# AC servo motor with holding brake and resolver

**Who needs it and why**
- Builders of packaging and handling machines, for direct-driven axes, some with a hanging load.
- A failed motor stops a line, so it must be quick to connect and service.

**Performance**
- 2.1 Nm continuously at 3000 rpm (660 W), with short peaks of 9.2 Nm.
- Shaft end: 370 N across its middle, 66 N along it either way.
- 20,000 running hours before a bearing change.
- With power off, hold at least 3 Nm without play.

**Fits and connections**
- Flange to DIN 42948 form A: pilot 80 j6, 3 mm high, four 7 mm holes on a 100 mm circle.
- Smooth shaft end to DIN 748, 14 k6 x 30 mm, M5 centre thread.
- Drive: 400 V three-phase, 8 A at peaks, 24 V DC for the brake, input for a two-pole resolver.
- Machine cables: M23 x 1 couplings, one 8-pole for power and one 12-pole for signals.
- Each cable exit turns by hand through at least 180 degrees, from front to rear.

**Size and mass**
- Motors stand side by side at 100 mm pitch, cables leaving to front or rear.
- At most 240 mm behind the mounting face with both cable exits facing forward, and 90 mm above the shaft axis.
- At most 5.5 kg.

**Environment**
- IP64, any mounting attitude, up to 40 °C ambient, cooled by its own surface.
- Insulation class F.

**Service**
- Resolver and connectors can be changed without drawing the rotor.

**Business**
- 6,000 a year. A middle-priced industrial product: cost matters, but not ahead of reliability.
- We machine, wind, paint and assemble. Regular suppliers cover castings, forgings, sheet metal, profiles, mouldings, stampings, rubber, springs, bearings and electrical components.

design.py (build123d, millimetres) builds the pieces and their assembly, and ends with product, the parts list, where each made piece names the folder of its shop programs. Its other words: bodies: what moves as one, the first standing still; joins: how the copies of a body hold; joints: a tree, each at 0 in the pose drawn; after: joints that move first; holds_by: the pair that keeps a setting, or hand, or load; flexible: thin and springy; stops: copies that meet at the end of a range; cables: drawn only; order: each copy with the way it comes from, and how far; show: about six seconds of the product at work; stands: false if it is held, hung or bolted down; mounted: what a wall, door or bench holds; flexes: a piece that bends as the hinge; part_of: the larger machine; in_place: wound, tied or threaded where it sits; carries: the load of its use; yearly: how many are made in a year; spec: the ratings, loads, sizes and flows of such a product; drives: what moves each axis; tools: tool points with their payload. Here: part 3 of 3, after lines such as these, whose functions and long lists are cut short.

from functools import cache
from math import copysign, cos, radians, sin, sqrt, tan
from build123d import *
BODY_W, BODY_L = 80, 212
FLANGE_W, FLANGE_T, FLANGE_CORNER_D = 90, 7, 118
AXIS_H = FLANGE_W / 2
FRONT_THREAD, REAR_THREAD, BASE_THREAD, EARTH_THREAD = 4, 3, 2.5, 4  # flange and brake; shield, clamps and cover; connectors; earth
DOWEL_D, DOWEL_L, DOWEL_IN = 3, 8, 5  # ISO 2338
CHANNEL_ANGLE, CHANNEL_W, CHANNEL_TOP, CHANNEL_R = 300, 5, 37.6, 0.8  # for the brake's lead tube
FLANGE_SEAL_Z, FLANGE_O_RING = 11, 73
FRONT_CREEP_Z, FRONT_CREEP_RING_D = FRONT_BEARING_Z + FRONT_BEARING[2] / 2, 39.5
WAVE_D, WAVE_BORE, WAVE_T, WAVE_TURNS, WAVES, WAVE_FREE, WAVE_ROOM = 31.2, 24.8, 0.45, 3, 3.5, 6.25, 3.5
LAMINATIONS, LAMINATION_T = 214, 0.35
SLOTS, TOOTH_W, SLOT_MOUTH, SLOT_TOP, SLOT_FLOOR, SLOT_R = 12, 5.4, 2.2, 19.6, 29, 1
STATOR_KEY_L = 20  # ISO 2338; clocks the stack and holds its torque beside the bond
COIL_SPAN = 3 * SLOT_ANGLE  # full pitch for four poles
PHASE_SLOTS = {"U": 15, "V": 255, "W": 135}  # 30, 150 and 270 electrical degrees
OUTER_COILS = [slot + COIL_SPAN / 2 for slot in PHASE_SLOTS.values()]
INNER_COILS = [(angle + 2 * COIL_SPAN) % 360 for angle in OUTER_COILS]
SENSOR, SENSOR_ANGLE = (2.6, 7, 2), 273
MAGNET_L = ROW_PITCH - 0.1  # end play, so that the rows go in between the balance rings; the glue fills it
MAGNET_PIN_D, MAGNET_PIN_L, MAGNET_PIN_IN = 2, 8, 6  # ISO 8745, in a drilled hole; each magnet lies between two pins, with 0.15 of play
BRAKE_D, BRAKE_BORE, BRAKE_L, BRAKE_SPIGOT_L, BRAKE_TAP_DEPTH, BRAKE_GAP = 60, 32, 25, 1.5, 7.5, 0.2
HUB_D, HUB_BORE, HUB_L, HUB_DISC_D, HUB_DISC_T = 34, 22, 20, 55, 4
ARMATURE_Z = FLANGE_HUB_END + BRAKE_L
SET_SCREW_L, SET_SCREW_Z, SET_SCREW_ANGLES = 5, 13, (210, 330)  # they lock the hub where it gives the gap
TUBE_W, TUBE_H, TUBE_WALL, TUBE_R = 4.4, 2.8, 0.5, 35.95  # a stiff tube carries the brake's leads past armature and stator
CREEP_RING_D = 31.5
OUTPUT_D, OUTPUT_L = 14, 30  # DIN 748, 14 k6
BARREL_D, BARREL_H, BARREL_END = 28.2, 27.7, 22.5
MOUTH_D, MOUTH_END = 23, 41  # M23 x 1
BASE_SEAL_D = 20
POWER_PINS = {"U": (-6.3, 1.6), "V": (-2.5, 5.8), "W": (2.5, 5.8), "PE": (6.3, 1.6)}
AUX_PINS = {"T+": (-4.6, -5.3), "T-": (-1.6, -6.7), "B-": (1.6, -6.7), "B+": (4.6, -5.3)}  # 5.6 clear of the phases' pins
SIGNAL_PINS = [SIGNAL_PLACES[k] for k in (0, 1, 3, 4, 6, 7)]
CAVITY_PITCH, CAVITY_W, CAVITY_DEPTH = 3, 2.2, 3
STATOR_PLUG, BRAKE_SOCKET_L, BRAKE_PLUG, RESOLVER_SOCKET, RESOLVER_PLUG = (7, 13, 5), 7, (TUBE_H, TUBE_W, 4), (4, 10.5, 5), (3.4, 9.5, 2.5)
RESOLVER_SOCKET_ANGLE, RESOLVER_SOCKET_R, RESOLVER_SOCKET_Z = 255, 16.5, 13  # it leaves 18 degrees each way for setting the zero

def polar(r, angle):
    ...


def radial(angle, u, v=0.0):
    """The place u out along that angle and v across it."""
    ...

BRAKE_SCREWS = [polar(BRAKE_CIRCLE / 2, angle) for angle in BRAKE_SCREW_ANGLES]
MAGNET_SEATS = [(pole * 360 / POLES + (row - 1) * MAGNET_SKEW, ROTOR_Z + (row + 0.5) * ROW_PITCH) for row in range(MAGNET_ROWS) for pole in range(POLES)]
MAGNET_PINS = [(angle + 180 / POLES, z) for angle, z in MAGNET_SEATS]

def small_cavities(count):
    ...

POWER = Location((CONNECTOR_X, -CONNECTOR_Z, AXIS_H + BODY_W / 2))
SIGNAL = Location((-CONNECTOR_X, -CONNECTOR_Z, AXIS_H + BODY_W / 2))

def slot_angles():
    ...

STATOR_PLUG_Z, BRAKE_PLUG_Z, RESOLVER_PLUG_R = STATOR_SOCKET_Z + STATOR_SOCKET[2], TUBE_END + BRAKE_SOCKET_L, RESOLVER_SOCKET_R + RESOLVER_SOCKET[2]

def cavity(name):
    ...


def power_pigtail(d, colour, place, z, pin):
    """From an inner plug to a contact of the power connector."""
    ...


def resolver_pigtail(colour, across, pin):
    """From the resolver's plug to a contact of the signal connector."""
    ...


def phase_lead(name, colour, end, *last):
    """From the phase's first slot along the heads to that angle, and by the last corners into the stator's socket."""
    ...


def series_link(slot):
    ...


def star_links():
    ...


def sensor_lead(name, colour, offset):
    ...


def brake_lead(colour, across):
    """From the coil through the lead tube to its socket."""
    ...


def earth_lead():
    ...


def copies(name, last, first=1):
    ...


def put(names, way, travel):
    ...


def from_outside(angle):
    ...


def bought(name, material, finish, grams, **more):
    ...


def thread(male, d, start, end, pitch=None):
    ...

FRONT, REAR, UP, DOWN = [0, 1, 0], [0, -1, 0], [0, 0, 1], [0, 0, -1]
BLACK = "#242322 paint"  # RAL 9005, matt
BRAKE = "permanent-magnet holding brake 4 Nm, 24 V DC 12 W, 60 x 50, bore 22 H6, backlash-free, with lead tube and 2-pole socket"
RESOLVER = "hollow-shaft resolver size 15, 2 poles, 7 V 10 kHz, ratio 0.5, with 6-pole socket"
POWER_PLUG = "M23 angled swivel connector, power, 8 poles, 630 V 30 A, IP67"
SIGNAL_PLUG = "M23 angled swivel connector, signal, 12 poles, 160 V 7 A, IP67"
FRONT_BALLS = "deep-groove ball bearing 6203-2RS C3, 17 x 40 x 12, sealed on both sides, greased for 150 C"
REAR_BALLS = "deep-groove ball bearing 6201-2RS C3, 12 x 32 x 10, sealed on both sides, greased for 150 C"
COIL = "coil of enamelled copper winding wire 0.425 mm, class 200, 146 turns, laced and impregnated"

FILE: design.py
SWIVEL_OUT, SWIVEL_IN = 195, 4.5  # each swivel turns until it meets the other
SLOT_LINERS, WEDGES, STACK = copies("Slot liner", SLOTS), copies("Slot wedge", SLOTS), copies("Lamination", LAMINATIONS)
MAGNETS, PINS = copies("Magnet", len(MAGNET_SEATS)), copies("Magnet pin", len(MAGNET_PINS))
BRAKE_POLES = ["Brake body-1", "Brake magnet-1", "Brake outer pole-1", "Brake coil-1", "Brake lead tube-1", "Brake socket-1"]
POWER_CONTACTS, SIGNAL_CONTACTS = copies("Power contact", 4) + copies("Small contact", 4), copies("Small contact", 10, 5)
# The coil that lies in the slot at each angle
SLOT_COILS = {(middle + side * COIL_SPAN / 2) % 360: f"{tier} coil-{k}" for tier, middles in (("Inner", INNER_COILS), ("Outer", OUTER_COILS)) for k, middle in enumerate(middles, 1) for side in (1, -1)}
STATOR_LEADS = [("U", 1.6, "blue"), ("V", 1.6, "brown"), ("W", 1.6, "black"), ("PE", 1.6, "green"), ("T+", 1, "white"), ("T-", 1, "grey")]
BRAKE_LEADS = [(name, colour, v) for name, colour, (_, v) in zip(("B-", "B+"), ("blue", "red"), small_cavities(2))]


def connector_pieces(name, unit):
    return {
        f"{name} connector base": bought(unit, "zinc", BLACK, 26),
        f"{name} connector elbow": bought(unit, "zinc", BLACK, 30),
        # Its thread takes the nut of the machine's cable plug
        f"{name} connector hood": bought(unit, "zinc", BLACK, 45, inside="nickel", hosted=True, threads=[thread(True, MOUTH_D, (0, MOUTH_END, BARREL_H), (0, BARREL_END + 4, BARREL_H), 1)]),
        f"{name} swivel seal": bought(unit, "rubber FKM", "green rubber", 0.15),
        f"{name} snap ring": bought(unit, "stainless spring steel 301", "stainless steel", 0.2, flexible=True),
    }


def swivel_copies(name):
    return [f"{name} connector elbow-1", f"{name} connector hood-1", f"{name} swivel seal-1", f"{name} snap ring-1"]


product = {
    "name": "AC servo motor with holding brake and resolver",
    "yearly": 6000,
    "pieces": {
        "Housing": {"folder": "housing", "material": "aluminium 6063-T6", "finish": BLACK},
        "Flange": {"folder": "flange", "material": "aluminium A380", "finish": BLACK},  # its front and pilot are masked and stay bare
        "Rear shield": {"folder": "rear_shield", "material": "aluminium A380", "finish": "aluminium"},
        "Rear cover": {"folder": "rear_cover", "material": "aluminium A380", "finish": BLACK},
        "Cover gasket": {"folder": "cover_gasket", "material": "rubber FKM", "finish": "black rubber"},
        "Gap ring": {"folder": "gap_ring", "material": "aluminium 6061-T6", "finish": "aluminium"},
        "Lamination": {"folder": "lamination", "material": "electrical steel M270-35A", "finish": "steel"},
        "Slot liner": {"folder": "slot_liner", "material": "PET", "finish": "#efe6c8 plastic", "flexible": True},  # class F: polyester film faced with aramid paper
        "Slot wedge": {"folder": "slot_wedge", "material": "PET", "finish": "#efe6c8 plastic", "flexible": True},  # class F, faced like the liner
        "Shaft": {"folder": "shaft", "material": "steel C45", "finish": "steel"},
        "Balance ring": {"folder": "balance_ring", "material": "aluminium 6061-T6", "finish": "aluminium"},
        "Resolver spacer": {"folder": "resolver_spacer", "material": "stainless steel 303", "finish": "stainless steel"},
        # Wire, cord, tape and paper are what is bought: the maker winds the coils, the rotor's band and the heads' wrap in house, and folds the paper into the heads
        "Inner coil": bought(COIL, "copper", "copper", 52),
        "Outer coil": bought(COIL + ", outer tier", "copper", "copper", 52),
        "Rotor band": bought("band of aramid cord in epoxy resin, wound 0.3 thick", "aramid cord", "#c9a83a plastic", 3.5),
        "Head wrap": bought("glass cloth insulating tape, class F, 12.5 wide, wound 0.3 thick", "glass cloth", "#efe6c8 plastic", 1),
        "Phase insulation": bought("aramid-polyester insulating paper, class F, 0.25 thick, 9 kV", "aramid paper", "#efe6c8 plastic", 1, flexible=True),
        "Sensor sleeve": bought("double-wall shrink sleeve with closed end, 4 x 16, 4 kV, 175 C", "PVDF", "white plastic", 0.15),
        "Temperature sensor": bought("silicon temperature sensor KTY83-110, 1 kilohm, set in resin", "epoxy", "white plastic", 0.2),
        "Magnet": bought(f"NdFeB arc magnet N38UH, R17.7 x R14.5 x {MAGNET_L:g}, ground to +-0.05", "NdFeB", "nickel", 12.3),
        "Magnet pin": bought(f"half-length grooved pin ISO 8745 {MAGNET_PIN_D} x {MAGNET_PIN_L}, A1", "stainless steel 303", "stainless steel", 0.2),  # its grooves, which swell it to 2.15, are not drawn
        "Stator key": {"bought": f"ISO2338 {DOWEL_D}x{STATOR_KEY_L}"},
        "Front bearing inner ring": bought(FRONT_BALLS, "steel", "steel", 20),
        "Front bearing outer ring": bought(FRONT_BALLS, "steel", "steel", 45),
        "Rear bearing inner ring": bought(REAR_BALLS, "steel", "steel", 11),
        "Rear bearing outer ring": bought(REAR_BALLS, "steel", "steel", 26),
        "Bore ring": bought("bevelled retaining ring for bores, 40 x 1.75, 15 degrees", "spring steel", "blackened steel", 5, flexible=True),
        "Bearing circlip": bought("circlip DIN 471 17 x 1", "spring steel", "blackened steel", 0.8, flexible=True),
        "Wave spring": bought(f"crest-to-crest wave spring, 17-7 PH, {WAVE_D} x {WAVE_BORE} x {WAVE_T}, {WAVE_TURNS} turns of {WAVES} waves, free height {WAVE_FREE}, 120 N at {WAVE_ROOM}",
                              "stainless spring steel 301", "stainless steel", 3, flexible=True),
        "Brake body": bought(BRAKE, "steel", "zinc steel", 188, threads=[thread(False, FRONT_THREAD, (x, y, 0), (x, y, BRAKE_TAP_DEPTH)) for x, y in BRAKE_SCREWS]),
        "Brake magnet": bought(BRAKE, "NdFeB", "nickel", 15),
        "Brake outer pole": bought(BRAKE, "steel", "zinc steel", 81),
        "Brake coil": bought(BRAKE, "copper", "copper", 62),
        "Brake lead tube": bought(BRAKE, "PPS-GF40", "black plastic", 1.7),
        "Brake socket": bought(BRAKE, "PA6-GF30 V0", "white plastic", 0.1),
        "Brake armature": bought(BRAKE, "steel", "blackened steel", 55),
        "Brake flat spring": bought(BRAKE, "spring steel", "blackened steel", 4.5, flexible=True),
        "Brake rivet": bought(BRAKE, "steel", "zinc steel", 0.6),
        "Brake hub": bought(BRAKE, "steel", "zinc steel", 122, threads=[
            thread(False, FRONT_THREAD, (*polar(HUB_D / 2, a), SET_SCREW_Z), (*polar(HUB_BORE / 2, a), SET_SCREW_Z)) for a in SET_SCREW_ANGLES]),
        "Hub set screw": {"bought": f"ISO4026 M{FRONT_THREAD}x{SET_SCREW_L}"},
        "Hub key": bought("parallel key DIN 6885 A 6 x 6 x 14", "steel C45", "steel", 3.6),
        "Resolver stator": bought(RESOLVER, "steel", "stainless steel", 62),
        "Resolver rotor": bought(RESOLVER, "steel", "copper", 24),
        "Clamp washer": bought("servo clamp washer with heel, M3, 9 x 2.5, hardened", "spring steel", "blackened steel", 0.9),
        "Seal washer": bought("bonded seal washer M4, 4.1 x 7 x 1, with an FKM lip", "steel", "zinc steel", 0.15),
        # The nut and all screws but the earth screw are set with threadlocker, which is not listed among the joins
        "Resolver nut": {"bought": "ISO4035 M8x0.75"},
        "Clamp screw": {"bought": "ISO4762 M3x8"},
        "Flange screw": {"bought": "ISO4762 M4x12"},
        "Brake screw": {"bought": "ISO4762 M4x20"},
        "Shield screw": {"bought": "ISO4762 M3x10"},
        "Cover screw": {"bought": "ISO10642 M3x35", "finish": BLACK},
        "Connector screw": {"bought": "ISO7045 M2.5x8", "finish": BLACK},
        "Earth screw": {"bought": "ISO7045 M4x8"},
        "Earth lug": bought("earth ring terminal DIN 46234 4-1", "copper", "tin", 0.7),
        "Earth lock washer": bought("serrated lock washer DIN 6798 A 4.3", "spring steel", "zinc steel", 0.15),  # its teeth are not drawn
        "Cable tie": bought("push-mount cable tie 2.5 x 100 for a blind hole of 3.5, heat-stabilised to 125 C", "PA6", "black plastic", 0.2, flexible=True),
        "Dowel": {"bought": "ISO2338 3x8"},
        "Flange O-ring": {"bought": f"ORING {FLANGE_O_RING}x1.5", "material": "rubber FKM"},
        "Front bearing O-ring": {"bought": f"ORING {FRONT_CREEP_RING_D}x1.5", "material": "rubber FKM"},
        "Bearing O-ring": {"bought": f"ORING {CREEP_RING_D}x1.5", "material": "rubber FKM"},
        "Base O-ring": {"bought": f"ORING {BASE_SEAL_D}x1.5", "material": "rubber FKM"},
        "Stator socket": bought("keyed snap-in panel socket, 2 x 4 places, 3 mm pitch, 600 V 8 A, 125 C, with crimp contacts", "PA6-GF30 V0", "black plastic", 1.5),
        "Stator plug": bought("keyed latching plug, 2 x 4 places, 3 mm pitch, 600 V 8 A, 125 C, with crimp contacts", "PA6-GF30 V0", "black plastic", 1.2),
        "Brake plug": bought("keyed latching plug, 2 poles, 1.25 mm pitch, 50 V 1 A, 125 C, with crimp contacts", "PA6-GF30 V0", "white plastic", 0.1),
        "Resolver plug": bought("keyed latching plug, 6 poles, 1.25 mm pitch, 50 V 1 A, 125 C, with crimp contacts", "PA6-GF30 V0", "white plastic", 0.2),
        "Port grommet": bought("cable grommet with collar, 11.6 x 14 x 5", "silicone", "black rubber", 0.4),
        **connector_pieces("Power", POWER_PLUG),
        **connector_pieces("Resolver", SIGNAL_PLUG),
        "Power insert": bought("M23 connector insert, 4 + 4 poles, 630 V", "PA6-GF30 V0", "black plastic", 4),
        "Signal insert": bought("M23 connector insert, 12 poles, 160 V", "PA6-GF30 V0", "black plastic", 4),
        "Power contact": bought("crimp pin contact 2 mm, 30 A", "brass", "gold", 0.9),
        "Small contact": bought("crimp pin contact 1 mm, 7 A", "brass", "gold", 0.35),
        "Shipping cap": bought("push-on protective cap for M23", "LDPE", "#f1f1ee plastic", 2.5, flexible=True),
    },
    "bodies": {
        "frame": ["Housing-1"],
        "rotor": ["Shaft-1", *copies("Balance ring", 2), *PINS, *MAGNETS, "Rotor band-1", "Front bearing inner ring-1", "Rear bearing inner ring-1", "Bearing circlip-1",
                  "Brake hub-1", "Brake flat spring-1", *copies("Brake rivet", 3), "Hub key-1", *copies("Hub set screw", 2), "Resolver spacer-1", "Resolver rotor-1", "Resolver nut-1"],
        "armature": ["Brake armature-1", *copies("Brake rivet", 6, 4)],
        "power swivel": [*swivel_copies("Power"), "Power insert-1", *POWER_CONTACTS, "Shipping cap-1"],
        "resolver swivel": [*swivel_copies("Resolver"), "Signal insert-1", *SIGNAL_CONTACTS],
    },
    "joins": [
        *[[a, b, "glue"] for a, b in zip(STACK, STACK[1:])],  # bonding varnish
        *[[sheet, "Housing-1", "glue"] for sheet in STACK],  # epoxy, cured at 130 C: the warm housing never pulls away from it
        ["Stator key-1", "Housing-1", "glue"],
        *[[wrap, coil, "glue"] for wrap in copies("Head wrap", 2) for coil in copies("Outer coil", 3)],
        *[[liner, STACK[0], "glue"] for liner in SLOT_LINERS],  # impregnating resin
        *[[SLOT_COILS[angle], film, "glue"] for films in (SLOT_LINERS, WEDGES) for angle, film in zip(slot_angles(), films)],
        *[[paper, coil, "glue"] for paper in copies("Phase insulation", 2) for coil in copies("Outer coil", 3)],
        ["Sensor sleeve-1", "Outer coil-2", "glue"], ["Temperature sensor-1", "Sensor sleeve-1", "glue"],
        *[[part, "Shaft-1", "press"] for part in (*copies("Balance ring", 2), *PINS, "Brake hub-1", "Front bearing inner ring-1", "Rear bearing inner ring-1")],
        *[[magnet, "Shaft-1", "glue"] for magnet in MAGNETS],
        *[["Rotor band-1", part, "glue"] for part in (*MAGNETS, *copies("Balance ring", 2))],
        *[[part, pole, "glue"] for part in ("Brake magnet-1", "Brake coil-1") for pole in ("Brake body-1", "Brake outer pole-1")],  # bonded and potted by the brake's maker
        ["Bearing circlip-1", "Shaft-1", "snap"], ["Bore ring-1", "Flange-1", "snap"], ["Stator socket-1", "Rear shield-1", "snap"],
        # Contacts and latch hold each plug in its socket
        ["Stator plug-1", "Stator socket-1", "press"], ["Brake plug-1", "Brake socket-1", "press"], ["Resolver plug-1", "Resolver stator-1", "press"],
        *[[tie, "Rear cover-1", "press"] for tie in copies("Cable tie", 2)],
        ["Front bearing outer ring-1", "Flange-1", "press"], ["Gap ring-1", "Flange-1", "press"], ["Dowel-1", "Housing-1", "press"], ["Dowel-2", "Housing-1", "press"],
        ["Rear bearing outer ring-1", "Bearing O-ring-1", "press"],  # the O-ring only keeps the ring from turning; it slides along the seat
        ["Shipping cap-1", "Power connector hood-1", "press"],
        # Inserts and contacts click in behind latches of their own, which are not drawn
        ["Power insert-1", "Power connector hood-1", "press"], ["Signal insert-1", "Resolver connector hood-1", "press"],
        *[[pin, "Power insert-1", "press"] for pin in POWER_CONTACTS],
        *[[pin, "Signal insert-1", "press"] for pin in SIGNAL_CONTACTS],
    ],

    "joints": [
        {"name": "shaft", "type": "hinge", "on": "frame", "moves": "rotor", "at": [0, 0, AXIS_H], "axis": FRONT, "after": {"brake": BRAKE_GAP}},
        {"name": "brake", "type": "slide", "on": "rotor", "moves": "armature", "at": [0, -ARMATURE_Z, AXIS_H], "axis": REAR, "range": [0, BRAKE_GAP],
         "flexes": "Brake flat spring-1", "holds_by": ["Brake armature-1", "Brake body-1"]},
        {"name": "power swivel", "type": "hinge", "on": "frame", "moves": "power swivel", "at": list(POWER.position), "axis": DOWN, "range": [-SWIVEL_IN, SWIVEL_OUT],
         "holds_by": ["Power swivel seal-1", "Power connector base-1"]},
        {"name": "resolver swivel", "type": "hinge", "on": "frame", "moves": "resolver swivel", "at": list(SIGNAL.position), "axis": UP, "range": [-SWIVEL_IN, SWIVEL_OUT],
         "holds_by": ["Resolver swivel seal-1", "Resolver connector base-1"]},
    ],
    "stops": [
        {"joint": "brake", "at": 0, "between": ["Brake armature-1", "Brake body-1"]},
        {"joint": "brake", "at": BRAKE_GAP, "between": ["Brake armature-1", "Brake flat spring-1"]},
        *[{"joint": f"{own.lower()} swivel", "at": angle, "between": [f"{own} connector hood-1", f"{other} connector {part}-1"]}
          for own, other in (("Power", "Resolver"), ("Resolver", "Power")) for angle, part in ((-SWIVEL_IN, "hood"), (SWIVEL_OUT, "elbow"))],
    ],
    "drives": [{"joint": "shaft", "by": ["Inner coil-1", "Magnet-1"], "rated": 2.1, "peak": 9.2, "speed": 18000, "brake": True}],
    "tools": [{"on": "Shaft-1", "at": [0, OUTPUT_L / 2, AXIS_H], "payload_kg": 6.7}],
    # Supply, all from the servo drive in its cabinet, which also holds the fuses, the overload protection and the stop circuit (safe torque off):
    #   400 V three-phase, 1.6 A at stall and 6.8 A peak: power contacts U, V, W, leads of 0.5 mm2 by the stator's plug and socket, two coils in series a phase, star point on the rear heads
    #   earth: power contact PE, lead of 0.5 mm2 by the stator's plug and socket to its own screw on the rear shield
    #   24 V DC, 0.5 A from the drive's brake output: small contacts B+ and B-, leads of 0.25 mm2 by the brake's plug and socket and through the lead tube to its coil
    #   temperature input, 1 mA: small contacts T+ and T-, by the stator's plug and socket to the sleeved sensor on the rear heads
    #   7 V 10 kHz, 50 mA from the resolver input: six leads (reference, sine, cosine, twisted in pairs) from the signal contacts to the plug in the resolver's stator
    # All leads of the power connector are double-walled for 1000 V and 150 C, so that two insulations part the phases from brake and sensor
    "cables": [
        phase_lead("U", "blue", -25, (24, 333)),
        phase_lead("V", "brown", 255, (22, 278)),
        phase_lead("W", "black", 250, (33.5, 250), (33.5, 268), (33.5, 285)),
        *[series_link(slot) for slot in PHASE_SLOTS.values()],
        *star_links(),
        earth_lead(),
        sensor_lead("T+", "white", -0.6),
        sensor_lead("T-", "grey", 0.6),
        *[brake_lead(colour, v) for _, colour, v in BRAKE_LEADS],
        *[power_pigtail(d, colour, cavity(name), STATOR_PLUG_Z + STATOR_PLUG[2] - CAVITY_DEPTH, (POWER_PINS | AUX_PINS)[name]) for name, d, colour in STATOR_LEADS],
        *[power_pigtail(1.1, colour, radial(CHANNEL_ANGLE, TUBE_R, v), BRAKE_PLUG_Z + 1, AUX_PINS[name]) for name, colour, v in BRAKE_LEADS],
        *[resolver_pigtail(colour, v, pin) for colour, (_, v), pin in zip(("red", "black", "yellow", "blue", "white", "brown"), small_cavities(len(SIGNAL_PINS)), sorted(SIGNAL_PINS, reverse=True))],
    ],
    "order": [
        {"group": "sensor", "steps": [{"put": ["Sensor sleeve-1"]}, put("Temperature sensor-1", from_outside(SENSOR_ANGLE + 90), 20)]},
        {"group": "power contacts", "steps": [{"put": ["Power insert-1"]}, put(POWER_CONTACTS, REAR, 25)]},
        {"group": "signal contacts", "steps": [{"put": ["Signal insert-1"]}, put(SIGNAL_CONTACTS, REAR, 25)]},
        {"group": "stator", "steps": [
            {"put": STACK[:1]},
            *[put(sheet, REAR, 5) for sheet in STACK[1:]],
            put(SLOT_LINERS, REAR, 85),
            # Coils are wound on a former; each tier is drawn in through the slots' mouths in one stroke with its wedges, which are put first here
            put(WEDGES, REAR, 85),
            {"put": copies("Outer coil", 3), "in_place": "wound"},
            put("Phase insulation-1", FRONT, 20),
            put("Phase insulation-2", REAR, 20),
            {"put": copies("Inner coil", 3), "in_place": "wound"},
            {"put": copies("Head wrap", 2), "in_place": "wound"},
            put("@sensor", REAR, 10)]},
        {"group": "flange", "steps": [
            {"put": ["Flange-1"]},
            put("Front bearing O-ring-1", REAR, 15),
            put(["Front bearing inner ring-1", "Front bearing outer ring-1"], REAR, 25),
            put("Bore ring-1", REAR, 15),
            put("Flange O-ring-1", REAR, 20),
            put(BRAKE_POLES, REAR, 10),  # the brake comes in two halves: the poles, and the armature riveted to its hub
            put(copies("Seal washer", 3), FRONT, 15),
            put(copies("Brake screw", 3), FRONT, 30)]},
        {"group": "rotor", "steps": [
            {"put": ["Shaft-1"]},
            put("Balance ring-1", FRONT, 110),
            put("Balance ring-2", REAR, 60),
            *[put(pin, from_outside(angle), 10) for pin, (angle, _) in zip(PINS, MAGNET_PINS)],
            *[put(magnet, from_outside(angle), 15) for magnet, (angle, _) in zip(MAGNETS, MAGNET_SEATS)],
            {"put": ["Rotor band-1"], "in_place": "wound"},
            put(["Rear bearing inner ring-1", "Rear bearing outer ring-1"], REAR, 40),
            put("Hub key-1", UP, 20),
            put(["Brake hub-1", "Brake flat spring-1", "Brake armature-1", *copies("Brake rivet", 6)], FRONT, 105),  # first right up to the shaft's shoulder, 1.3 behind its place
            put("@flange", FRONT, 225),
            put("Bearing circlip-1", FRONT, 40),
            put("Gap ring-1", FRONT, 40),
            # With the coil on, a fork draws the hub forward until three feelers of 0.2 are pinched under the armature; the same takes up wear
            *[put(screw, from_outside(angle), 10) for screw, angle in zip(copies("Hub set screw", 2), SET_SCREW_ANGLES)]]},
        {"group": "shield", "steps": [
            {"put": ["Rear shield-1"]},
            put("Wave spring-1", FRONT, 20),
            put("Bearing O-ring-1", FRONT, 15),
            put("Earth lug-1", FRONT, 15),
            put("Earth lock washer-1", FRONT, 15),
            put("Earth screw-1", FRONT, 20)]},
        {"group": "cover", "steps": [
            {"put": ["Rear cover-1"]},
            put("Cover gasket-1", FRONT, 10),
            put(copies("Port grommet", 2), UP, 10),
            put(copies("Base O-ring", 2), UP, 10),
            # A connector comes in one piece, and its screws are driven with the elbow turned aside; here base and elbow are put apart
            put(["Power connector base-1", "Resolver connector base-1"], UP, 10),
            put(copies("Connector screw", 8), UP, 25),
            put(swivel_copies("Power"), UP, 20),
            put(swivel_copies("Resolver"), UP, 45),
            # The pigtails come crimped at both ends. Their pins are fed from inside the cover out of the mouths and clicked into the inserts there; then these are pushed home
            put("@power contacts", FRONT, 30),
            put("@signal contacts", FRONT, 30),
            put(copies("Cable tie", 2), FRONT, 30)]},
        {"put": ["Housing-1"]},
        put("@stator", FRONT, 175),
        put("Stator key-1", REAR, 55),
        put("Dowel-1", FRONT, 15),
        put("Dowel-2", REAR, 15),
        put("@rotor", FRONT, 210),  # on a jig, which holds its tail until the shield takes it; the lead tube slides along its channel
        put(copies("Flange screw", 4), FRONT, 50),
        put("@shield", REAR, 30),  # the crimped leads of stator, sensor and earth pass its window
        put(copies("Shield screw", 4), REAR, 25),
        put("Stator socket-1", REAR, 20),  # these leads click into it behind the window, before it is snapped in
        put("Resolver spacer-1", REAR, 30),
        put(["Resolver stator-1", "Resolver rotor-1"], REAR, 30),
        put("Resolver nut-1", REAR, 10),
        put(copies("Clamp washer", 3), REAR, 15),
        put(copies("Clamp screw", 3), REAR, 20),
        # The three plugs hang on the cover's pigtails, and go in while it is held 35 off and 15 low
        put(["Stator plug-1", "Brake plug-1"], REAR, 10),
        put("Resolver plug-1", from_outside(RESOLVER_SOCKET_ANGLE), 8),
        put("@cover", REAR, 35),
        put(copies("Cover screw", 4), REAR, 40),
        put("Shipping cap-1", FRONT, 25),
    ],
    "show": [
        {"move": {"power swivel": 110}, "seconds": 0.7},
        {"move": {"power swivel": 0}, "seconds": 0.6},
        {"move": {"resolver swivel": 110}, "seconds": 0.7},
        {"move": {"resolver swivel": 0}, "seconds": 0.6},
        {"move": {"brake": BRAKE_GAP}, "seconds": 0.3},
        {"move": {"shaft": 1440}, "seconds": 2},
        {"move": {"shaft": 0}, "seconds": 1.5},
        {"move": {"brake": 0}, "seconds": 0.3},
    ],
    "carries": [{"on": ["Shaft-1"], "newtons": 370}],
    "stands": False,
    "mounted": ["Flange-1"],
    "part_of": "servo axis of a packaging or handling machine",
    "spec": {
        "size": [FLANGE_W, BODY_L + OUTPUT_L, None],
        "grams": 4500,
        "volts": 400, "watts": 660, "ip": 64,
        "mates": [["Flange-1", "PCD 100"]],
        "loads": [{"joint": "shaft", "newton_metres": 9.2}, {"on": "Shaft-1", "newtons": 370, "way": DOWN, "at": [0, OUTPUT_L / 2, AXIS_H]}, {"on": "Shaft-1", "newtons": 66, "way": FRONT, "at": [0, OUTPUT_L, AXIS_H]}],
    },
}
